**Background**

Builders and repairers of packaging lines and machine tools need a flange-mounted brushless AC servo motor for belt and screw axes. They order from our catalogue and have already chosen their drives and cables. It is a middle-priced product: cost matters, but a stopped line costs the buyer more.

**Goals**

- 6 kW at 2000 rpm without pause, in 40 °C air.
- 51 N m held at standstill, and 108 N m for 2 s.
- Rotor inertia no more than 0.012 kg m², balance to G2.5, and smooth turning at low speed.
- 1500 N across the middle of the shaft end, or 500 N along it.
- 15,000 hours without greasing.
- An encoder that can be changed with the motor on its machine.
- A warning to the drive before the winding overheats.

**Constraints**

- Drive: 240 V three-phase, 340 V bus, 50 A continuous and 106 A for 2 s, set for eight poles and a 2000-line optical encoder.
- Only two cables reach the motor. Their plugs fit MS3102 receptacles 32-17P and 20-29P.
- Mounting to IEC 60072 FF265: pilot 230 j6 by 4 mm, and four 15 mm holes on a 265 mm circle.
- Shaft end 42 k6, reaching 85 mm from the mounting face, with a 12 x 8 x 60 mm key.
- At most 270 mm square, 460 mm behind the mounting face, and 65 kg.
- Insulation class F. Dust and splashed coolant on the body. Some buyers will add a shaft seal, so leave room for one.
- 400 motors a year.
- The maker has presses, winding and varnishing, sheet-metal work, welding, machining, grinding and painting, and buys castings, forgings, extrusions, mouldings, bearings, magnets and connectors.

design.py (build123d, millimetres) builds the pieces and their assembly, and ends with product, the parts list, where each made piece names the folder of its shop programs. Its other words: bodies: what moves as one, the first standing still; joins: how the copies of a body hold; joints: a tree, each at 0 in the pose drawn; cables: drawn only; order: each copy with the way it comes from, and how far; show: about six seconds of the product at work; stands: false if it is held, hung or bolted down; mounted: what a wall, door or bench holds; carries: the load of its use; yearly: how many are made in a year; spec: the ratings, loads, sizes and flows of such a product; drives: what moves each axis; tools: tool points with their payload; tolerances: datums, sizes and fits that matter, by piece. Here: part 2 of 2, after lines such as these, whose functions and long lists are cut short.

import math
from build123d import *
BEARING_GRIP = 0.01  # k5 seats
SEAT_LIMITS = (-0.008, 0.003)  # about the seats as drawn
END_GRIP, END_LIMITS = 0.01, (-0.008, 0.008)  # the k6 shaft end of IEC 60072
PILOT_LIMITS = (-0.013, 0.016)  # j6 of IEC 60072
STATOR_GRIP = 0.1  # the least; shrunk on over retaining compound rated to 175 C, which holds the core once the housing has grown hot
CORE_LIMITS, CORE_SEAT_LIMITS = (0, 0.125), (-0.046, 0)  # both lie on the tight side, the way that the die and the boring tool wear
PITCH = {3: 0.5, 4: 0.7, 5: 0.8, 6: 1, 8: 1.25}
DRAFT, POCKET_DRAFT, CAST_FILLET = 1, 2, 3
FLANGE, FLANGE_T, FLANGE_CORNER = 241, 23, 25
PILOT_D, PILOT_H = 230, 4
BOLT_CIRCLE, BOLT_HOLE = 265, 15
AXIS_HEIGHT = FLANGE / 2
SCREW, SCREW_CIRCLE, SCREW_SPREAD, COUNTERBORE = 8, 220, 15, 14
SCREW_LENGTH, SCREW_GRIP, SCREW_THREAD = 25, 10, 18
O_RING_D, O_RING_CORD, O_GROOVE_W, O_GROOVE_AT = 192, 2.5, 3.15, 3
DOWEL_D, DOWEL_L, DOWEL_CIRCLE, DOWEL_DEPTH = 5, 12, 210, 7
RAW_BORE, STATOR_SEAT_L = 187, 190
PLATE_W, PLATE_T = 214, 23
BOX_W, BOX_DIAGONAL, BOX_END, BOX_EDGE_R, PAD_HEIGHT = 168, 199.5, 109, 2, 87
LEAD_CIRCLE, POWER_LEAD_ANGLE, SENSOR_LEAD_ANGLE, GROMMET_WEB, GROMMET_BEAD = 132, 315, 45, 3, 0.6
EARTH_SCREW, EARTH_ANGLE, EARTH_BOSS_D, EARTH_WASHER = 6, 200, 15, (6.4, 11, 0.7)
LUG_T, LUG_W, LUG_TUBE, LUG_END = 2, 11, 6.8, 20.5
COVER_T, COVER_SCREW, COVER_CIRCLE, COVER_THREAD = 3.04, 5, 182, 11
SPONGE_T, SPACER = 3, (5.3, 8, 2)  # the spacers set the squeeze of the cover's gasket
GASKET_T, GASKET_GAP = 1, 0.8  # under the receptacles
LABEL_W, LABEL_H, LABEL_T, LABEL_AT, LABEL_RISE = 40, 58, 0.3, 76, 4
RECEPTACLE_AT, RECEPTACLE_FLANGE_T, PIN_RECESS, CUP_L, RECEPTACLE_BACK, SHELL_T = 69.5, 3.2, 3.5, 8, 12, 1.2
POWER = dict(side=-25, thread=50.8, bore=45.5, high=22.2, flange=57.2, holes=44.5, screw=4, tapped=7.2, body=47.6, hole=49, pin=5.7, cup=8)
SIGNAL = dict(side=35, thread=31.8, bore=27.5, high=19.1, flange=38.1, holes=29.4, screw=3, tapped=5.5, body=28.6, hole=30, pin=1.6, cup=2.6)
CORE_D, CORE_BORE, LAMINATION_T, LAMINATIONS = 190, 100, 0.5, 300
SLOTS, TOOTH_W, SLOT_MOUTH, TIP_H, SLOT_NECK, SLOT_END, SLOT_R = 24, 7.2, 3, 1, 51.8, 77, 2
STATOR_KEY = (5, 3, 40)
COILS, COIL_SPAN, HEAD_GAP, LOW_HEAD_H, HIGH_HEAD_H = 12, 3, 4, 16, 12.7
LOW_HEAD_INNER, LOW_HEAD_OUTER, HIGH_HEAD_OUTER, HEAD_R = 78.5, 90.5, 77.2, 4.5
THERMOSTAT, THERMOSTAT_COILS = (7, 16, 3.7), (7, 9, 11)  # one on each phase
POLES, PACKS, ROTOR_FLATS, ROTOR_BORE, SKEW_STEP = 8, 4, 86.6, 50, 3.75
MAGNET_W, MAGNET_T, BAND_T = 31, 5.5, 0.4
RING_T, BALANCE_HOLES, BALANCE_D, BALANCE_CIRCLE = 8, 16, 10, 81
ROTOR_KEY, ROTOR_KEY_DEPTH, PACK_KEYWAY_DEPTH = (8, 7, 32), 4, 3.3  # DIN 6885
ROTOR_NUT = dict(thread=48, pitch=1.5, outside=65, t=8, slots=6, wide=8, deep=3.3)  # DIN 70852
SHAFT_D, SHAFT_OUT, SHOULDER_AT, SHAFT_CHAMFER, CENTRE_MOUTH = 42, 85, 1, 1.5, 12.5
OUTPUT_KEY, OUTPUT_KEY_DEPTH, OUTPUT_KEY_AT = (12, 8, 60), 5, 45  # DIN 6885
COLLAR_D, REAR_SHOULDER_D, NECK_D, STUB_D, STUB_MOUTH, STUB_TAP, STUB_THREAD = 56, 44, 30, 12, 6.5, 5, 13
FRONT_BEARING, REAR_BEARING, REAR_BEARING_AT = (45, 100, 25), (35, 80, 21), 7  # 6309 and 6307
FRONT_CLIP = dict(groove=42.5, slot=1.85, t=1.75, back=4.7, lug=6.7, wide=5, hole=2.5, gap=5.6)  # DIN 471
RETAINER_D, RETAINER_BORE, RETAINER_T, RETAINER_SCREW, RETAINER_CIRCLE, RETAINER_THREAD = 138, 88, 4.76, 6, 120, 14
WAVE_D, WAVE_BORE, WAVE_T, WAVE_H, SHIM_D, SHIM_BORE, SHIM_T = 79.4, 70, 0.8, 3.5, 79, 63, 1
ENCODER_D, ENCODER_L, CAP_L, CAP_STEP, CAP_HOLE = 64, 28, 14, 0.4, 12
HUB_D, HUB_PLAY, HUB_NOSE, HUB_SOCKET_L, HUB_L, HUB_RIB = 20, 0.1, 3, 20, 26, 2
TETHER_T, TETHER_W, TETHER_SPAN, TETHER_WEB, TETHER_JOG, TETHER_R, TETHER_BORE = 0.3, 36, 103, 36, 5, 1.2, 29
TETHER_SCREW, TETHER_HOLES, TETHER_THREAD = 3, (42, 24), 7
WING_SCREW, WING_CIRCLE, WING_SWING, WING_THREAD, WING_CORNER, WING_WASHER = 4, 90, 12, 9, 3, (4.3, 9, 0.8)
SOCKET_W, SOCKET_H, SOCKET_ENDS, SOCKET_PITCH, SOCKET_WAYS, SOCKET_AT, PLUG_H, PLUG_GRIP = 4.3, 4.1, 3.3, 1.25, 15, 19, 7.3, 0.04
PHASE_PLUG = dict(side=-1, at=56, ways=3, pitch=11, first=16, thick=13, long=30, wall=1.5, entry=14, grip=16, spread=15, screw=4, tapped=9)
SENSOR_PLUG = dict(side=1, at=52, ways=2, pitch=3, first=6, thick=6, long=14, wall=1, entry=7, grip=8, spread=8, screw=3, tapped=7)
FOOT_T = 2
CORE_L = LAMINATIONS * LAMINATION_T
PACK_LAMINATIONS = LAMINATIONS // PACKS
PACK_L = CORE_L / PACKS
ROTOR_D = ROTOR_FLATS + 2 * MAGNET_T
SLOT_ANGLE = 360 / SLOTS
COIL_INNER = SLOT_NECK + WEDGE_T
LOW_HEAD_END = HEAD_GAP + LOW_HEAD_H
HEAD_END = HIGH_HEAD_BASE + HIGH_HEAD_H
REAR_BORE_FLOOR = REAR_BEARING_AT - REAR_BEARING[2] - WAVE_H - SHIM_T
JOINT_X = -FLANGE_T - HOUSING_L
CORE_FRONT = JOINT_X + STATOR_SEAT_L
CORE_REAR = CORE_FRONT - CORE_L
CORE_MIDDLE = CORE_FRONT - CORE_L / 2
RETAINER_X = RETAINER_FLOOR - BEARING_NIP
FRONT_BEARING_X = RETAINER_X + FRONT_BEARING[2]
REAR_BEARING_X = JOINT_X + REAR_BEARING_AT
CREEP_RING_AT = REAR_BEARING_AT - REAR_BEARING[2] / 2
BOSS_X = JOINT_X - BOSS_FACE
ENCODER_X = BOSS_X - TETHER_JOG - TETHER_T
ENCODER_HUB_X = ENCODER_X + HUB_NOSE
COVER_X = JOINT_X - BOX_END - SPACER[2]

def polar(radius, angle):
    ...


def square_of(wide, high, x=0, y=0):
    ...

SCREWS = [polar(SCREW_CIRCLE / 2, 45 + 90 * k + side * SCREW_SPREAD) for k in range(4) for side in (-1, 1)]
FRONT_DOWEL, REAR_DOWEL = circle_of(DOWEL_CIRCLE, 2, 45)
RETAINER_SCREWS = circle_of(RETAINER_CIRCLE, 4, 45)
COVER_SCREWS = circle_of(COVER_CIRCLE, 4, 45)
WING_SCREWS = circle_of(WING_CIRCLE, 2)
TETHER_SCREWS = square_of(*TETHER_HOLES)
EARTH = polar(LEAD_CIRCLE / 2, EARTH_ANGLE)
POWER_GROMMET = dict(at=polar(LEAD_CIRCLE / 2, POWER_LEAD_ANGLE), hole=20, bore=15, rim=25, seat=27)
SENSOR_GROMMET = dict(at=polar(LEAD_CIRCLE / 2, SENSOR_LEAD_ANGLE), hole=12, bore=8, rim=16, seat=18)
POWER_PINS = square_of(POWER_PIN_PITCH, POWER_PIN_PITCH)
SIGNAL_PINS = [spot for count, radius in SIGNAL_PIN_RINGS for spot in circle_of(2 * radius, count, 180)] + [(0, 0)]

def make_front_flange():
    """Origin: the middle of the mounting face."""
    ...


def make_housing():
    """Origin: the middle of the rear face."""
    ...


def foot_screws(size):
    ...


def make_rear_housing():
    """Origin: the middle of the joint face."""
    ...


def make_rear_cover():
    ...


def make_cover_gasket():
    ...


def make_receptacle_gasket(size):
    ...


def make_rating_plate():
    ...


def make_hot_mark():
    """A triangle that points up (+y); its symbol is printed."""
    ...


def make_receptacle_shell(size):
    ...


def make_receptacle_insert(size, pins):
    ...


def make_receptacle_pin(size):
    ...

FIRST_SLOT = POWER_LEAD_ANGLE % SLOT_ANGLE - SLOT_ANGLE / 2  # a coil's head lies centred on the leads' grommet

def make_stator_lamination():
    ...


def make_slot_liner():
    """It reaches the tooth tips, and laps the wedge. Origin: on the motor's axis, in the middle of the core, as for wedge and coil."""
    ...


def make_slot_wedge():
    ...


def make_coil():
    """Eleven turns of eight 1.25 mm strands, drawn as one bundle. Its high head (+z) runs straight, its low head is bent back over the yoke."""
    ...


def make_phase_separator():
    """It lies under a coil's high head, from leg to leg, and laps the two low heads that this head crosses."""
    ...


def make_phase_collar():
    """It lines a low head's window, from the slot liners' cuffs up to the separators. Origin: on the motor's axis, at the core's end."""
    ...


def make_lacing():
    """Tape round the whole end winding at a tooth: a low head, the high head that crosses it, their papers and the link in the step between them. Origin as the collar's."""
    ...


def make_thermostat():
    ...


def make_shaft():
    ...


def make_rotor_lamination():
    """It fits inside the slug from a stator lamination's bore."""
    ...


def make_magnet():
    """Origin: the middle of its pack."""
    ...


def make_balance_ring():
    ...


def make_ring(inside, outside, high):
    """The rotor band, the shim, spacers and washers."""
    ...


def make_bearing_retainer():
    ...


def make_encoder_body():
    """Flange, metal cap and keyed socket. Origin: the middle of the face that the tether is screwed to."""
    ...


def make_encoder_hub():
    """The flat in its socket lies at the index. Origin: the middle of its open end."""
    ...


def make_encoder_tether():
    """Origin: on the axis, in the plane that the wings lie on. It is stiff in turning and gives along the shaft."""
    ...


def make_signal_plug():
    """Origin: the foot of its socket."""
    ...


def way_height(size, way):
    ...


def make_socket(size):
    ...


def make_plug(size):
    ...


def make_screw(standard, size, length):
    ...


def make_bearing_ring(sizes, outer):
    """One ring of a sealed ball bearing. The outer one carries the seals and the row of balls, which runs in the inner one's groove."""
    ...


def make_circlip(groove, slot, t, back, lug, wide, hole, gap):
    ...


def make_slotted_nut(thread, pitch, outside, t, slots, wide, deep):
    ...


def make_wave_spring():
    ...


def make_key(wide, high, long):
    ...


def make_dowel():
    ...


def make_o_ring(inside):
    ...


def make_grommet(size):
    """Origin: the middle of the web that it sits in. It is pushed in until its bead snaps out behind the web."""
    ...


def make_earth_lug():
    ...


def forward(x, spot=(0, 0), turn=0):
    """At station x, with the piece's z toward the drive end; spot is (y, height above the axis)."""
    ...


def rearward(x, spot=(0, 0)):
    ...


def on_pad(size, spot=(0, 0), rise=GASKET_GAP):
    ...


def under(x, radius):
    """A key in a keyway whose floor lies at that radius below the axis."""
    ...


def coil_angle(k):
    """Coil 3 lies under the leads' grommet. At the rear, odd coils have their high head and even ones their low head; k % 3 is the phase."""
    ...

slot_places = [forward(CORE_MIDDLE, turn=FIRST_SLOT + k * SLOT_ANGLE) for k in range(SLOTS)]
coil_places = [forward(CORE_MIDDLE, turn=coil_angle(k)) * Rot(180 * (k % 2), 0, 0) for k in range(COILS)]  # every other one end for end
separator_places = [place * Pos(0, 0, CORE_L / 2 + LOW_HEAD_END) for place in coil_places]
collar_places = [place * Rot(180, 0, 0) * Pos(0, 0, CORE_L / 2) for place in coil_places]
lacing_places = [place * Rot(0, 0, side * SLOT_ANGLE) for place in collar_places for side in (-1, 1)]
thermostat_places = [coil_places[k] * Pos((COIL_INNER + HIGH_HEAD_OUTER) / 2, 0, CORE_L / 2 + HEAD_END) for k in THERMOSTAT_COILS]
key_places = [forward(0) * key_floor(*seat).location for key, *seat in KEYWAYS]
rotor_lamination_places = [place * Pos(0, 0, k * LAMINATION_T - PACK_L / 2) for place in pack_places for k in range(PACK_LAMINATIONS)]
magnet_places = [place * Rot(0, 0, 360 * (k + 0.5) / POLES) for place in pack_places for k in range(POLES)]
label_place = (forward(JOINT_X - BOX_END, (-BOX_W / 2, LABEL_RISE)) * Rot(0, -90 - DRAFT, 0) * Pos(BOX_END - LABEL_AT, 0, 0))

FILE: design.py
hot_mark_places = [forward(JOINT_X - BOX_END, (BOX_W / 2, LABEL_RISE)) * Rot(0, 90 + DRAFT, 0) * Pos(LABEL_AT - BOX_END, 0, 0), rearward(COVER_X - COVER_T)]
lug_place = rearward(BOSS_X, EARTH) * Rot(0, 0, 90)
socket_place = rearward(ENCODER_X - ENCODER_L, (0, SOCKET_AT))


# Wiring

LEAD_D, LINK_D, WIRE_D, BEND = 5.5, 5, 1, 3.3  # bends in diameters
LINE_COILS, STAR_COILS, LINK_END = (1, 3, 5), (10, 12, 14), 25  # a link leaves a head so many degrees from its middle
# Radius, and distance behind the core, of a link in the step between the low and the high heads: at its low end, under the lacing, and at its high end
INNER_LANE = ((82, LOW_HEAD_END), (81.3, 23.6), (76.5, 23))
OUTER_LANE = ((87.5, LOW_HEAD_END), (81.3, 23.6), (76.5, 28.3))
STAR_R, STAR_END = 87.5, 19
HIGH_HEAD_R = (COIL_INNER + HIGH_HEAD_OUTER) / 2


def point(x, spot):
    return Vector(x, spot[0], AXIS_HEIGHT + spot[1])


def along(place, x=0, y=0, z=0):
    return (place * Pos(x, y, z)).position


def wire(d, finish, *corners):
    """A cable on the frame, straight from corner to corner and bent round each."""
    ways = [(b - a).normalized() for a, b in zip(corners, corners[1:])]
    through = [(corners[0], ways[0])]
    for corner, before, after in zip(corners[1:], ways, ways[1:]):
        half = math.radians(before.get_angle(after)) / 2
        reach, bulge = BEND * d * math.tan(half), BEND * d * (1 / math.cos(half) - 1)
        through += [(corner - before * reach, before), (corner + (after - before).normalized() * bulge, (before + after).normalized()), (corner + after * reach, after)]
    through.append((corners[-1], ways[-1]))
    return {"d": d, "finish": finish, "through": [["frame", list(p), list(way)] for p, way in through]}


def on_winding(angle, radius, behind):
    return point(CORE_REAR - behind, polar(radius, angle))


def link(k):
    """The sleeved end of coil k, brazed to the start of the next coil of its phase. It lies on the heads, and under one lacing."""
    start, end = coil_angle(k) + LINK_END, coil_angle(k + 3) - LINK_END
    low, laced, high = INNER_LANE if k % 2 else OUTER_LANE
    lane = [low, (low[0], laced[1]), laced, (laced[0] - 1, high[1]), high]
    return wire(LINK_D, "#d9c48a fabric", *[on_winding(start + (end - start) * share, *spot) for share, spot in zip((0, 0.2, 0.5, 0.8, 1), lane[::-1] if k % 2 else lane)])


def star_link(k):
    """The last coils of the three phases lie side by side, and two short straps join their ends."""
    start, end = coil_angle(k) + STAR_END, coil_angle(k + 2) - STAR_END
    return wire(LINK_D, "#d9c48a fabric", *[on_winding(start + (end - start) * share, STAR_R, LOW_HEAD_END + rise) for share, rise in ((0, 0), (0.3, 2.6), (0.7, 2.6), (1, 0))])


def up_to_cup(size, pin, height):
    """The last two corners of a wire that rises from that height above the axis into a solder cup."""
    cup = along(on_pad(size, pin), z=-RECEPTACLE_BACK - CUP_L)
    return Vector(cup.X, cup.Y, AXIS_HEIGHT + height), cup


def in_grommet(grommet, radius, angle):
    return tuple(a + b for a, b in zip(grommet["at"], polar(radius, angle)))


def into_socket(size, way, spot):
    """The corners of a stator's lead from its spot in the grommet to its contact."""
    x, height = BOSS_X - way_height(size, way), size["side"] * size["at"]
    return point(x, spot), point(x, (size["long"] / 2 + 4, height)), point(x, (size["long"] / 2, height))


def out_of_plug(size, way, reach):
    x, end = BOSS_X - way_height(size, way), -size["long"] / 2 - size["grip"]
    return [point(x, (y, size["side"] * size["at"])) for y in (end, end - reach)]


def phase_lead(finish, way, coil, lane):
    spot, side = in_grommet(POWER_GROMMET, 3.4, lane), (3 - coil) / 2
    start = [on_winding(coil_angle(coil) + side * angle, HIGH_HEAD_R, HEAD_END + rise) for angle, rise in ((18, 0), (28, 3.5))] if side else []
    return wire(LEAD_D, finish, *start, point(CORE_REAR - HEAD_END - 4 * abs(side), spot), *into_socket(PHASE_PLUG, way, spot))


def power_lead(finish, way, pin, drop, rise):
    end, turn = out_of_plug(PHASE_PLUG, way, 22)
    return wire(LEAD_D, finish, end, turn, Vector(turn.X, turn.Y, AXIS_HEIGHT + drop), *up_to_cup(POWER, pin, rise))


def encoder_wire(way, pin):
    y = (way - (SOCKET_WAYS - 1) / 2) * SOCKET_PITCH
    colour = ("red", "red", "black", "black", "green", "white", "blue", "white", "brown", "white", "orange", "yellow", "grey", "purple", "green")[way]
    return wire(WIRE_D, f"{colour} plastic", along(socket_place, y, 0, PLUG_H), along(socket_place, y, 0, PLUG_H + 6), *up_to_cup(SIGNAL, pin, 56))


def thermostat_end(k, side):
    """The first two corners of the lead at one end of a thermostat; side 1 faces the grommet."""
    return [along(thermostat_places[k], 0, side * (THERMOSTAT[1] / 2 + out), 1.1) for out in (0, 5)]


def over_heads(radius, *angles):
    return [on_winding(angle, radius, HEAD_END + 1.1) for angle in angles]


def thermostat_lead(way, lane, *corners):
    spot = in_grommet(SENSOR_GROMMET, 1.5, lane)
    return wire(WIRE_D, "yellow plastic", *corners, point(CORE_REAR - HEAD_END - 1.1, spot), *into_socket(SENSOR_PLUG, way, spot))


def sensor_lead(way, pin):
    end, turn = out_of_plug(SENSOR_PLUG, way, 8 - 3 * way)
    return wire(WIRE_D, "yellow plastic", end, turn, Vector(BOSS_X - 22 + 3 * way, turn.Y, turn.Z), *up_to_cup(SIGNAL, pin, 61 - 3 * way))


signal_pins = sorted(SIGNAL_PINS, key=lambda pin: pin[1])
thermostat_angles = [coil_angle(k) for k in THERMOSTAT_COILS]
# Supply rails, both from the drive, which holds the fuses, the overcurrent trip and the stop circuit, and cuts the torque:
#   power, 240 V three-phase PWM from a 340 V bus, 50 A rms without pause and 106 A rms (150 A crest) for 2 s in 20: power receptacle, phase plug, phase socket,
#     10 mm2 silicone leads, four coils in series a phase, star point; fourth pin to the earth lug. The motor takes 41 A at stall and 89 A (126 A crest) at its peak.
#     Receptacle and plug bear 80 A without pause; 126 A for 2 s warms a 0.5 milliohm contact by 4 K, and a lead by 2 K
#   encoder, 5 V, 300 mA: signal receptacle, signal plug ways 1 to 4, encoder
# Encoder A, B and index (pairs), commutation U, V, W and the absolute signal: signal plug ways 5 to 14, signal receptacle, the drive's feedback input; way 15 takes its cap to the cable's shield
# Thermostats, three in series: sensor socket, sensor plug, signal receptacle, the drive's over-temperature input. There is no brake and no fan.
# Earth: the lug lies on bare metal; the housing, the flange, the cover and the receptacles' shells are bonded to it by their screws, on masked faces
cables = [
    *[phase_lead(f"{colour} rubber", way, coil, lane) for way, (colour, coil, lane) in enumerate(zip(("red", "white", "black"), LINE_COILS, (195, 315, 75)))],
    *[link((coil + 3 * step) % COILS) for coil in LINE_COILS for step in range(3)],
    *[star_link(k) for k in STAR_COILS[:2]],
    power_lead("red rubber", 0, POWER_PINS[3], 6, 46),
    power_lead("white rubber", 1, POWER_PINS[0], 6, 46),
    power_lead("black rubber", 2, POWER_PINS[1], 24, 54),
    wire(LEAD_D, "#5aa02c plastic", *[along(lug_place, out, 0, LUG_TUBE / 2 + 0.2) for out in (LUG_END, 46)], *up_to_cup(POWER, POWER_PINS[2], 54)),
    *[encoder_wire(way, pin) for way, pin in enumerate(sorted(signal_pins[2:], reverse=True))],
    thermostat_lead(0, 225, *thermostat_end(0, 1)),
    *[wire(WIRE_D, "yellow plastic", *thermostat_end(k, -1), *over_heads(HIGH_HEAD_R, thermostat_angles[k] + 30), *reversed(thermostat_end(k + 1, 1))) for k in range(2)],
    thermostat_lead(1, 45, *thermostat_end(2, -1), *over_heads(HIGH_HEAD_R + 8, thermostat_angles[2] + 12, *range(int(thermostat_angles[2]) - 5, int(thermostat_angles[0]) - 20, -15))),
    *[sensor_lead(way, pin) for way, pin in enumerate(signal_pins[:2])],
]

if __name__ == "__main__":
    lamination, liner, wedge, coil = make_stator_lamination(), make_slot_liner(), make_slot_wedge(), make_coil()
    separator, collar, lacing, thermostat = make_phase_separator(), make_phase_collar(), make_lacing(), make_thermostat()
    rotor_lamination, rotor_key, magnet, balance_ring = make_rotor_lamination(), make_key(*ROTOR_KEY), make_magnet(), make_balance_ring()
    housing_screw, retainer_screw, cover_screw = make_screw("ISO4762", SCREW, SCREW_LENGTH), make_screw("ISO4762", RETAINER_SCREW, 16), make_screw("ISO7380", COVER_SCREW, 12)
    tether_screw, wing_screw = make_screw("ISO7045", TETHER_SCREW, 6), make_screw("ISO4762", WING_SCREW, 8)
    phase_screw, sensor_screw = make_screw("ISO4762", PHASE_PLUG["screw"], 10), make_screw("ISO4762", SENSOR_PLUG["screw"], 8)
    power_screw, signal_screw = make_screw("ISO7045", POWER["screw"], 10), make_screw("ISO7045", SIGNAL["screw"], 8)
    power_pin, signal_pin, o_ring, dowel = make_receptacle_pin(POWER), make_receptacle_pin(SIGNAL), make_o_ring(O_RING_D), make_dowel()
    washer, spacer, hot_mark = make_ring(*WING_WASHER), make_ring(*SPACER), make_hot_mark()
    o_ring_at, flange_top, grommet_x = O_GROOVE_AT + O_GROOVE_W / 2, GASKET_GAP + RECEPTACLE_FLANGE_T, JOINT_X - PLATE_T + GROMMET_WEB / 2
    assembly = Compound(children=[
        forward(JOINT_X) * make_housing(),  # Finned housing-1
        forward(0) * make_front_flange(),  # Front flange-1
        forward(JOINT_X) * make_rear_housing(),  # Rear housing-1
        *[place * housing_screw for place in [forward(SCREW_GRIP - FLANGE_T, s) for s in SCREWS] + [rearward(JOINT_X - SCREW_GRIP, s) for s in SCREWS]],  # Housing screw
        *[forward(x - DOWEL_L / 2, spot) * dowel for x, spot in ((-FLANGE_T, FRONT_DOWEL), (JOINT_X, REAR_DOWEL))],  # Dowel
        *[forward(x) * o_ring for x in (-FLANGE_T - o_ring_at, JOINT_X + o_ring_at)],  # O ring
        rearward(JOINT_X - BOX_END) * make_cover_gasket(),  # Cover gasket-1
        *[rearward(JOINT_X - BOX_END, s) * spacer for s in COVER_SCREWS],  # Cover spacer
        rearward(COVER_X) * make_rear_cover(),  # Rear cover-1
        *[rearward(COVER_X - COVER_T, s) * cover_screw for s in COVER_SCREWS],  # Cover screw
        label_place * make_rating_plate(),  # Rating plate-1
        *[place * hot_mark for place in hot_mark_places],  # Hot mark
        *[forward(CORE_REAR + k * LAMINATION_T) * lamination for k in range(LAMINATIONS)],  # Stator lamination
        under(CORE_MIDDLE, (CORE_D - STATOR_KEY[1]) / 2) * make_key(*STATOR_KEY),  # Stator key-1
        *[place * liner for place in slot_places],  # Slot liner
        *[place * wedge for place in slot_places],  # Slot wedge
        *[place * coil for place in coil_places],  # Stator coil
        *[place * separator for place in separator_places],  # Phase separator
        *[place * collar for place in collar_places],  # Phase collar
        *[place * lacing for place in lacing_places],  # Lacing
        *[place * thermostat for place in thermostat_places],  # Thermostat
        forward(0) * make_shaft(),  # Shaft-1
        key_places[0] * make_key(*OUTPUT_KEY),  # Output key-1
        *[place * rotor_key for place in key_places[1:]],  # Rotor key
        *[place * rotor_lamination for place in rotor_lamination_places],  # Rotor lamination
        *[place * magnet for place in magnet_places],  # Rotor magnet
        *[forward(x) * balance_ring for x in (CORE_FRONT, CORE_REAR - RING_T)],  # Balance ring
        rearward(CORE_REAR - RING_T) * make_slotted_nut(**ROTOR_NUT),  # Rotor nut-1
        forward(CORE_REAR - RING_T / 2) * make_ring(ROTOR_D, ROTOR_D + 2 * BAND_T, CORE_L + RING_T),  # Rotor band-1
        forward(RETAINER_X) * make_bearing_ring(FRONT_BEARING, False),  # Front bearing inner-1
        forward(RETAINER_X) * make_bearing_ring(FRONT_BEARING, True),  # Front bearing outer-1
        forward(FRONT_BEARING_X) * make_circlip(**FRONT_CLIP),  # Front circlip-1
        rearward(RETAINER_X) * make_bearing_retainer(),  # Bearing retainer-1
        *[rearward(RETAINER_X - RETAINER_T, s) * retainer_screw for s in RETAINER_SCREWS],  # Retainer screw
        rearward(REAR_BEARING_X) * make_bearing_ring(REAR_BEARING, False),  # Rear bearing inner-1
        rearward(REAR_BEARING_X) * make_bearing_ring(REAR_BEARING, True),  # Rear bearing outer-1
        forward(JOINT_X + CREEP_RING_AT) * make_o_ring(REAR_BEARING[1]),  # Bearing O ring-1
        forward(JOINT_X + REAR_BORE_FLOOR + SHIM_T) * make_wave_spring(),  # Wave spring-1
        forward(JOINT_X + REAR_BORE_FLOOR) * make_ring(SHIM_BORE, SHIM_D, SHIM_T),  # Spring shim-1
        forward(grommet_x, POWER_GROMMET["at"]) * make_grommet(POWER_GROMMET),  # Power grommet-1
        forward(grommet_x, SENSOR_GROMMET["at"]) * make_grommet(SENSOR_GROMMET),  # Sensor grommet-1
        lug_place * make_earth_lug(),  # Earth lug-1
        rearward(BOSS_X - LUG_T, EARTH) * make_ring(*EARTH_WASHER),  # Earth washer-1
        rearward(BOSS_X - LUG_T - EARTH_WASHER[2], EARTH) * make_screw("ISO4762", EARTH_SCREW, 12),  # Earth screw-1
        rearward(ENCODER_X) * make_encoder_body(),  # Encoder body-1
        rearward(ENCODER_HUB_X) * make_encoder_hub(),  # Encoder hub-1
        socket_place * make_signal_plug(),  # Signal plug-1
        rearward(ENCODER_HUB_X - HUB_L) * make_screw("ISO4762", STUB_TAP, 16),  # Centre screw-1
        rearward(BOSS_X) * make_encoder_tether(),  # Encoder tether-1
        *[forward(BOSS_X - TETHER_JOG, s) * tether_screw for s in TETHER_SCREWS],  # Tether screw
        *[rearward(BOSS_X - TETHER_T, s) * washer for s in WING_SCREWS],  # Wing washer
        *[rearward(BOSS_X - TETHER_T - WING_WASHER[2], s) * wing_screw for s in WING_SCREWS],  # Wing screw
        rearward(BOSS_X) * make_socket(PHASE_PLUG),  # Phase socket-1
        rearward(BOSS_X) * make_plug(PHASE_PLUG),  # Phase plug-1
        *[rearward(BOSS_X - FOOT_T, s) * phase_screw for s in foot_screws(PHASE_PLUG)],  # Phase socket screw
        rearward(BOSS_X) * make_socket(SENSOR_PLUG),  # Sensor socket-1
        rearward(BOSS_X) * make_plug(SENSOR_PLUG),  # Sensor plug-1
        *[rearward(BOSS_X - FOOT_T, s) * sensor_screw for s in foot_screws(SENSOR_PLUG)],  # Sensor socket screw
        on_pad(POWER, rise=0) * make_receptacle_gasket(POWER),  # Power gasket-1
        on_pad(POWER) * make_receptacle_shell(POWER),  # Power receptacle shell-1
        on_pad(POWER) * make_receptacle_insert(POWER, POWER_PINS),  # Power receptacle insert-1
        *[on_pad(POWER, s) * power_pin for s in POWER_PINS],  # Power receptacle pin
        *[on_pad(POWER, s, flange_top) * power_screw for s in square_of(POWER["holes"], POWER["holes"])],  # Power receptacle screw
        on_pad(SIGNAL, rise=0) * make_receptacle_gasket(SIGNAL),  # Signal gasket-1
        on_pad(SIGNAL) * make_receptacle_shell(SIGNAL),  # Signal receptacle shell-1
        on_pad(SIGNAL) * make_receptacle_insert(SIGNAL, SIGNAL_PINS),  # Signal receptacle insert-1
        *[on_pad(SIGNAL, s) * signal_pin for s in SIGNAL_PINS],  # Signal receptacle pin
        *[on_pad(SIGNAL, s, flange_top) * signal_screw for s in square_of(SIGNAL["holes"], SIGNAL["holes"])],  # Signal receptacle screw
    ])


def made(folder, material, finish, **more):
    return {"folder": folder, "material": material, "finish": finish, **more}


def bought(name, material, finish, grams, **more):
    return {"bought": name, "material": material, "finish": finish, "grams": grams, **more}


def copies(name, count, first=1):
    return [f"{name}-{k}" for k in range(first, first + count)]


def put(names, way, travel):
    return {"put": [names] if isinstance(names, str) else names, "from": way, "travel": travel}


def in_place(names, how):
    return [{"put": [name], "in_place": how} for name in names]


def stacked(names):
    return [{"put": names[:1]}, *[put(name, FRONT, 2) for name in names[1:]]]


def limits(diameter, z, size):
    """The limits of the round face that has that diameter at z."""
    return {"at": [0, 0, z], "d": diameter, "size": size}


def coil_in_slot(slot):
    """The number of the coil that has a leg in that slot."""
    return next(k + 1 for k in range(COILS) if abs(abs((FIRST_SLOT + slot * SLOT_ANGLE - coil_angle(k) + 180) % 360 - 180) - COIL_SPAN * SLOT_ANGLE / 2) < 1)


FRONT, REAR, ABOVE, BELOW = [1, 0, 0], [-1, 0, 0], [0, 0, 1], [0, 0, -1]
BLACK = "#141414 paint"
POWER_UNIT = "box receptacle MS3102E32-17P, 4 pins, 500 V, 80 A without pause, 150 A for 2 s"
SIGNAL_UNIT = "box receptacle MS3102E20-29P, 17 pins, 500 V 13 A"
HOT_RUNNING = "FKM seals, ester-oil polyurea grease to 160 C"
FRONT_UNIT = f"deep groove ball bearing 6309-2RS, 45 x 100 x 25, {HOT_RUNNING}"
REAR_UNIT = f"deep groove ball bearing 6307-2RS, 35 x 80 x 21, {HOT_RUNNING}"
ENCODER_UNIT = "sealed hollow-shaft optical servo encoder 64 x 28, 12 mm socket with flat, 2000 lines, index, 8-pole commutation, absolute signal, RS-422, 5 V 300 mA, to 120 C"
PHASE_UNIT = "3 ways at 11 mm, keyed, latching, crimp contacts for 10 mm2, 600 V, 80 A without pause, 150 A for 2 s, to 125 C"
SENSOR_UNIT = "2 ways at 3 mm, keyed, latching, crimp contacts, 250 V 5 A, to 125 C"
laminations, magnets, coils = copies("Stator lamination", LAMINATIONS), copies("Rotor magnet", PACKS * POLES), copies("Stator coil", COILS)
packs = [copies("Rotor lamination", PACK_LAMINATIONS, 1 + k * PACK_LAMINATIONS) for k in range(PACKS)]
thermostats, rotor_keys = copies("Thermostat", len(THERMOSTAT_COILS)), copies("Rotor key", PACKS)
front_bearing, rear_bearing = (["Front bearing inner-1", "Front bearing outer-1"], ["Rear bearing inner-1", "Rear bearing outer-1"])
power_receptacle = ["Power receptacle shell-1", "Power receptacle insert-1", *copies("Power receptacle pin", len(POWER_PINS))]
signal_receptacle = ["Signal receptacle shell-1", "Signal receptacle insert-1", *copies("Signal receptacle pin", len(SIGNAL_PINS))]

product = {
    "name": "Brushless AC servo motor, 6 kW, 2000 rpm",
    "yearly": 400,
    "pieces": {
        "Finned housing": made("finned_housing", "aluminium 6063-T6", BLACK),
        "Front flange": made("front_flange", "aluminium A356", "aluminium"),  # bare on its masked face, black on its rim and back
        "Rear housing": made("rear_housing", "aluminium A356", BLACK),
        "Rear cover": made("rear_cover", "aluminium 5052-H32", BLACK),
        "Cover gasket": made("cover_gasket", "foam", "black foam"),  # closed-cell nitrile sponge
        "Power gasket": made("power_gasket", "rubber NBR", "black rubber"),
        "Signal gasket": made("signal_gasket", "rubber NBR", "black rubber"),
        "Rating plate": made("rating_plate", "aluminium 1050-H14", "aluminium"),
        "Stator lamination": made("stator_lamination", "electrical steel M400-50A", "grey steel"),
        "Slot liner": made("slot_liner", "PPSU", "#e8e0c8 plastic", flexible=True),
        "Phase separator": made("phase_separator", "PPSU", "#e8e0c8 plastic", flexible=True),
        "Phase collar": made("phase_collar", "PPSU", "#e8e0c8 plastic", flexible=True),
        "Slot wedge": made("slot_wedge", "PPS-GF40", "#7a4a22 plastic"),
        "Shaft": made("shaft", "steel C45", "bright steel"),
        "Rotor lamination": made("rotor_lamination", "electrical steel M400-50A", "grey steel"),
        "Balance ring": made("balance_ring", "aluminium 6061-T6", "aluminium"),
        "Bearing retainer": made("bearing_retainer", "mild steel S235", "zinc steel"),
        "Encoder tether": made("encoder_tether", "stainless spring steel 301", "stainless steel", flexible=True),
        "Stator coil": bought("enamelled copper winding wire 1.25 mm, class 200, 8 strands x 11 turns", "copper", "copper", 545),  # wound in the works; each coil is one solid
        "Lacing": bought("glass lacing tape 4 x 0.5", "glass fabric", "#e6dcb4 fabric", 0.4),
        "Thermostat": bought("bimetal winding thermostat, 140 C, opens when hot, 250 V 2.5 A", "steel", "#d8d8d0 plastic", 2),
        "Rotor magnet": bought("sintered neodymium loaf magnet N35UH, 37.3 x 31 x 5.5, oriented through its thickness, supplied unmagnetised", "neodymium", "nickel", 41),
        "Rotor band": bought("epoxy-glass banding tape 0.2 mm, two layers", "glass fabric", "#b9c29a plastic", 36),
        "Front bearing inner": bought(FRONT_UNIT, "bearing steel", "bright steel", 250),
        "Front bearing outer": bought(FRONT_UNIT, "bearing steel", "blackened steel", 590),
        "Rear bearing inner": bought(REAR_UNIT, "bearing steel", "bright steel", 140),
        "Rear bearing outer": bought(REAR_UNIT, "bearing steel", "blackened steel", 320),
        "Encoder body": bought(ENCODER_UNIT, "aluminium", "aluminium", 170, threads=[
            {"male": False, "d": TETHER_SCREW, "pitch": PITCH[TETHER_SCREW], "from": [*s, 0], "to": [*s, TETHER_THREAD]} for s in TETHER_SCREWS]),
        "Encoder hub": bought(ENCODER_UNIT, "stainless steel", "stainless steel", 50),
        "Front circlip": bought("shaft circlip DIN 471 45 x 1.75, groove 42.5 x 1.85", "spring steel", "blackened spring steel", 7.2, flexible=True),
        "Rotor nut": bought("slotted round nut DIN 70852 M48 x 1.5, 65 x 8", "steel", "blackened steel", 84, threads=[
            {"male": False, "d": ROTOR_NUT["thread"], "pitch": ROTOR_NUT["pitch"], "from": [0, 0, 0], "to": [0, 0, ROTOR_NUT["t"]]}]),
        "Wave spring": bought("wave spring washer for bearing 6307, 79.4 x 70 x 0.8, free height 7, 180 N", "spring steel", "bright steel", 7),
        "Spring shim": bought("bearing shim ring 63 x 79 x 1, steel", "steel", "bright steel", 15),
        "Output key": bought("parallel key DIN6885 A 12 x 8 x 60, steel C45", "steel C45", "bright steel", 43),
        "Rotor key": bought("parallel key DIN6885 A 8 x 7 x 32, steel C45", "steel C45", "bright steel", 13),
        "Stator key": bought("low parallel key DIN 6885-3 A 5 x 3 x 40, mild steel", "mild steel S235", "bright steel", 4.6),
        "Signal plug": bought("crimp plug, 15 ways at 1.25 mm, keyed, latching, 50 V 1 A, to 125 C", "PA9T", "white plastic", 0.4),
        "Phase socket": bought(f"power socket with foot, {PHASE_UNIT}", "PA9T", "black plastic", 32),
        "Phase plug": bought(f"power plug, {PHASE_UNIT}", "PA9T", "grey plastic", 24),
        "Sensor socket": bought(f"socket with foot, {SENSOR_UNIT}", "PA9T", "black plastic", 1.8),
        "Sensor plug": bought(f"plug, {SENSOR_UNIT}", "PA9T", "white plastic", 0.6),
        "Power receptacle shell": bought(POWER_UNIT, "aluminium", "zinc", 52),
        "Power receptacle insert": bought(POWER_UNIT, "rubber CR", "#55595a rubber", 32),
        "Power receptacle pin": bought(POWER_UNIT, "copper", "silver", 11),
        "Signal receptacle shell": bought(SIGNAL_UNIT, "aluminium", "zinc", 21),
        "Signal receptacle insert": bought(SIGNAL_UNIT, "rubber CR", "#55595a rubber", 11),
        "Signal receptacle pin": bought(SIGNAL_UNIT, "copper", "silver", 0.9),
        "Power grommet": bought("silicone push-in grommet, hole 20, bore 15, wall 3", "silicone", "black rubber", 2, flexible=True),
        "Sensor grommet": bought("silicone push-in grommet, hole 12, bore 8, wall 3", "silicone", "black rubber", 0.9, flexible=True),
        "Earth lug": bought("crimp lug DIN 46234 6-10, for 10 mm2 wire on an M6 stud", "copper, tinned", "tin", 3.6),
        "Earth washer": bought("serrated lock washer DIN 6798 A 6.4, 11 x 0.7", "spring steel", "zinc steel", 0.4),  # drawn flat, without its teeth
        "Cover spacer": bought("spacer ring 5.3 x 8 x 2, aluminium", "aluminium", "aluminium", 0.15),
        "Hot mark": bought("hot-surface warning label ISO 7010 W017, 50 mm triangle, printed aluminium 0.3, self-adhesive, to 150 C", "aluminium", "#f2c500 paint", 0.9),
        "O ring": {"bought": "ORING 192x2.5"},
        "Bearing O ring": {"bought": "ORING 80x2.5", "material": "rubber FKM"},
        "Dowel": {"bought": "ISO2338 5x12"},
        "Housing screw": {"bought": "ISO4762 M8x25"},
        "Retainer screw": {"bought": "ISO4762 M6x16"},
        "Earth screw": {"bought": "ISO4762 M6x12"},
        "Centre screw": {"bought": "ISO4762 M5x16"},
        "Wing screw": {"bought": "ISO4762 M4x8"},
        "Wing washer": {"bought": "ISO7089 M4"},
        "Cover screw": {"bought": "ISO7380 M5x12", "finish": "blackened steel"},
        "Tether screw": {"bought": "ISO7045 M3x6"},
        "Phase socket screw": {"bought": "ISO4762 M4x10"},
        "Sensor socket screw": {"bought": "ISO4762 M3x8"},
        "Power receptacle screw": {"bought": "ISO7045 M4x10", "finish": "blackened steel"},
        "Signal receptacle screw": {"bought": "ISO7045 M3x8", "finish": "blackened steel"},
    },
    "bodies": {
        "frame": ["Finned housing-1"],
        "rotor": ["Shaft-1", "Output key-1", *rotor_keys, *copies("Rotor lamination", LAMINATIONS), *magnets, *copies("Balance ring", 2), "Rotor nut-1", "Rotor band-1",
                  "Front bearing inner-1", "Front circlip-1", "Rear bearing inner-1", "Encoder hub-1", "Centre screw-1"],
    },

    "joins": [
        *[[a, b, "weld"] for stack in (laminations, *packs) for a, b in zip(stack, stack[1:])],  # four laser seams, along the stator's grooves and along a pack's lips
        # The shrink fit centres the core and grips it; where a fit near its least opens in hot running, the compound takes over
        *[[name, "Finned housing-1", "press"] for name in (laminations[0], laminations[-1])],  # the welded stack is gripped and bonded from end to end
        *[[name, "Finned housing-1", "glue"] for name in laminations[1:-1]],
        ["Stator key-1", laminations[LAMINATIONS // 2], "weld"],  # it only clocks the core, and is tacked along its length
        *[[f"{name}-{k + 1}", f"Stator coil-{coil_in_slot(k)}", "glue"] for name in ("Slot liner", "Slot wedge") for k in range(SLOTS)],  # impregnating varnish
        *[[f"Slot liner-{k + 1}", laminations[0], "glue"] for k in range(SLOTS)],  # the varnish bonds each liner to the whole core
        *[[f"Phase {name}-{k + 1}", coils[k], "glue"] for name in ("separator", "collar") for k in range(COILS)],
        *[[f"Lacing-{k + 1}", coils[k // 2], "tie"] for k in range(2 * COILS)],
        *[[name, coils[k], "glue"] for name, k in zip(thermostats, THERMOSTAT_COILS)],  # bedded in the varnish
        *[[name, "Shaft-1", "press"] for name in ("Front bearing inner-1", "Rear bearing inner-1", "Output key-1", *rotor_keys)],
        *[[name, packs[k // POLES][PACK_LAMINATIONS // 2], "glue"] for k, name in enumerate(magnets)],  # each is bonded along its whole seat
        *[["Rotor band-1", name, "glue"] for name in (*magnets, *copies("Balance ring", 2))],
        *[[f"Dowel-{k}", "Finned housing-1", "press"] for k in (1, 2)],
        ["Centre screw-1", "Shaft-1", "glue"],  # thread locker
        *[[*pair, "press"] for pair in (("Signal plug-1", "Encoder body-1"), ("Phase plug-1", "Phase socket-1"), ("Sensor plug-1", "Sensor socket-1"))],  # each is held by a thumb latch
        ["Rating plate-1", "Rear housing-1", "glue"],
        ["Hot mark-1", "Rear housing-1", "glue"],
        ["Hot mark-2", "Rear cover-1", "glue"],
    ],
    "tolerances": {
        "Finned housing": {"features": [limits(CORE_D, STATOR_SEAT_L / 2, CORE_SEAT_LIMITS)]},
        "Stator lamination": {"features": [limits(CORE_D + STATOR_GRIP, LAMINATION_T / 2, CORE_LIMITS)]},
        "Front flange": {"features": [limits(PILOT_D, PILOT_H / 2, PILOT_LIMITS)]},
        "Shaft": {"features": [limits(SHAFT_D + END_GRIP, OUTPUT_KEY_AT, END_LIMITS), *[
            limits(bearing[0] + BEARING_GRIP, front - bearing[2] / 2, SEAT_LIMITS)
            for bearing, front in ((FRONT_BEARING, FRONT_BEARING_X), (REAR_BEARING, REAR_BEARING_X))]]},
    },
    "joints": [{"name": "shaft", "type": "hinge", "on": "frame", "moves": "rotor", "at": [0, 0, AXIS_HEIGHT], "axis": FRONT}],
    # 44 turns a phase and 3.5 mWb a pole give 112 V peak at 1000 rpm. Hot, it takes 41 A rms for 51 N m at stall, 23 A for 28.6 N m at 2000 rpm, 89 A for the peak
    "drives": [{"joint": "shaft", "by": ["Stator coil-1", "Rotor magnet-1"], "rated": 51, "peak": 108, "speed": 12000, "brake": False}],
    "tools": [{"on": "Shaft-1", "at": [OUTPUT_KEY_AT, 0, AXIS_HEIGHT], "payload_kg": 150}],  # it carries no tool, but 1500 N across the shaft end
    "cables": cables,
    "order": [  # the rotor's nut, and every screw but the earth screw, go on with thread locker
        *stacked(laminations),
        put(copies("Slot liner", SLOTS), FRONT, CORE_L + 10),
        put(copies("Phase collar", COILS)[::2], REAR, 25), put(copies("Phase collar", COILS)[1::2], FRONT, 25),
        *in_place(coils, "wound"),
        put(copies("Slot wedge", SLOTS), FRONT, CORE_L + 45),
        *[put(f"Phase separator-{k + 1}", [0, *polar(1, coil_angle(k))], 45) for k in range(COILS)],
        put(thermostats, REAR, 10),
        *in_place(copies("Lacing", 2 * COILS), "tied"),  # over the links; the stator is then varnished and baked
        put("Stator key-1", BELOW, 10),
        put("Finned housing-1", FRONT, STATOR_SEAT_L + 40),  # at 120 C, where its bore is wider than the largest core and passes over the compound
        put("Dowel-1", FRONT, 15), put("Dowel-2", REAR, 15),
        {"group": "rear end", "steps": [
            {"put": ["Rear housing-1"]},
            put(["Power grommet-1", "Sensor grommet-1"], FRONT, 40),
            put("Spring shim-1", FRONT, 35),
            put("Wave spring-1", FRONT, 35),
            put("Bearing O ring-1", FRONT, 20),
            put("O ring-2", FRONT, 15)]},
        put("@rear end", REAR, 65),  # the leads, with their contacts crimped on, enter the grommets while the joint still stands 40 open
        put(copies("Housing screw", 8, 9), REAR, 130),
        {"group": "rotor", "steps": [
            {"put": ["Shaft-1"]},
            put("Balance ring-1", REAR, 260),
            *[step for k, pack in enumerate(packs) for step in (
                put(rotor_keys[k], list(key_places[k + 1].z_axis.direction), 15),
                {"group": f"pack {k + 1}", "steps": stacked(pack)},
                put(f"@pack {k + 1}", REAR, CORE_L + 95 - k * PACK_L))],
            put("Balance ring-2", REAR, 100),
            put("Rotor nut-1", REAR, 90),
            *[put(name, list(place.x_axis.direction), 15) for name, place in zip(magnets, magnet_places)],
            *in_place(["Rotor band-1"], "wound"),
            # The banded rotor is magnetised in an 8-pole fixture that the output keyway locates: each row of four magnets becomes one pole, north and south by turns,
            # a north pole on the row that lies 28 degrees past that keyway. It is then balanced to G2.5 with a half key; putty in the rings corrects up to 570 g mm
            put(rear_bearing, REAR, 65),
            {"group": "front end", "steps": [
                {"put": ["Front flange-1"]},
                put(front_bearing, REAR, 35),
                put("Bearing retainer-1", REAR, 10),
                put(copies("Retainer screw", 4), REAR, 25),
                put("O ring-1", REAR, 15)]},
            put("@front end", FRONT, 130),  # pressed on by the bearing's inner ring, through the recess
            put("Front circlip-1", FRONT, 100)]},
        # The magnets pull sideways with up to 1.5 kN, so the rotor goes in between the centres of a jig; the jig's rear quill, 32 across, reaches through the rear housing's shaft hole
        put("@rotor", FRONT, 330),
        put(copies("Housing screw", 8), FRONT, 45),
        {"group": "encoder", "steps": [
            {"put": ["Encoder body-1", "Encoder hub-1"]},
            put("Encoder tether-1", FRONT, 10),
            put(copies("Tether screw", 4), FRONT, 15)]},
        put("@encoder", REAR, 90),
        put("Centre screw-1", REAR, 80),
        put(copies("Wing washer", 2), REAR, 90),
        put(copies("Wing screw", 2), REAR, 100),  # the stub's flat has clocked the index to the poles; the wings' slots trim it against the back EMF
        put(["Phase socket-1", "Sensor socket-1"], REAR, 90),  # with the leads' contacts snapped in
        put(copies("Phase socket screw", 2) + copies("Sensor socket screw", 2), REAR, 100),
        put(["Power gasket-1", "Signal gasket-1"], ABOVE, 30),
        # Each receptacle is soldered, sleeved and tested on the bench; its plugs and the earth lug pass through its hole in the pad
        put(power_receptacle, ABOVE, 45),
        put(signal_receptacle, ABOVE, 45),
        put(copies("Power receptacle screw", 4) + copies("Signal receptacle screw", 4), ABOVE, 40),
        put("Earth lug-1", REAR, 90),
        put("Earth washer-1", REAR, 90),
        put("Earth screw-1", REAR, 100),
        put("Signal plug-1", REAR, 60),
        put("Phase plug-1", [0, -1, 0], PHASE_PLUG["entry"] + 4),
        put("Sensor plug-1", [0, -1, 0], SENSOR_PLUG["entry"] + 4),
        put("Cover gasket-1", REAR, 10),
        put(copies("Cover spacer", 4), REAR, 10),
        put("Rear cover-1", REAR, 10),
        put(copies("Cover screw", 4), REAR, 20),
        put("Rating plate-1", [0, -1, 0], 40),
        put("Hot mark-1", [0, 1, 0], 40),
        put("Hot mark-2", REAR, 10),
        put("Output key-1", BELOW, 15),
    ],
    "show": [{"move": {"shaft": 180}, "seconds": 1}, {"move": {"shaft": 90}, "seconds": 0.6}, {"move": {"shaft": 270}, "seconds": 0.8},
             {"move": {"shaft": 1440}, "seconds": 2.4, "steady": True}, {"move": {"shaft": 1080}, "seconds": 1.2}],
    "carries": [{"on": ["Shaft-1"], "newtons": 1500}],  # the pull of a toothed belt
    "stands": False,
    "mounted": ["Front flange-1"],
    "spec": {
        "grams": 56700, "volts": 240, "watts": 6000,
        "size": [SHAFT_OUT - COVER_X + COVER_T, FLANGE, FLANGE],
        "mates": [["Front flange-1", f"PCD {BOLT_CIRCLE}"]],
        "loads": [{"on": "Shaft-1", "newtons": 1500, "way": BELOW, "at": [OUTPUT_KEY_AT, 0, AXIS_HEIGHT]}, {"joint": "shaft", "newton_metres": 108}],
    },
}
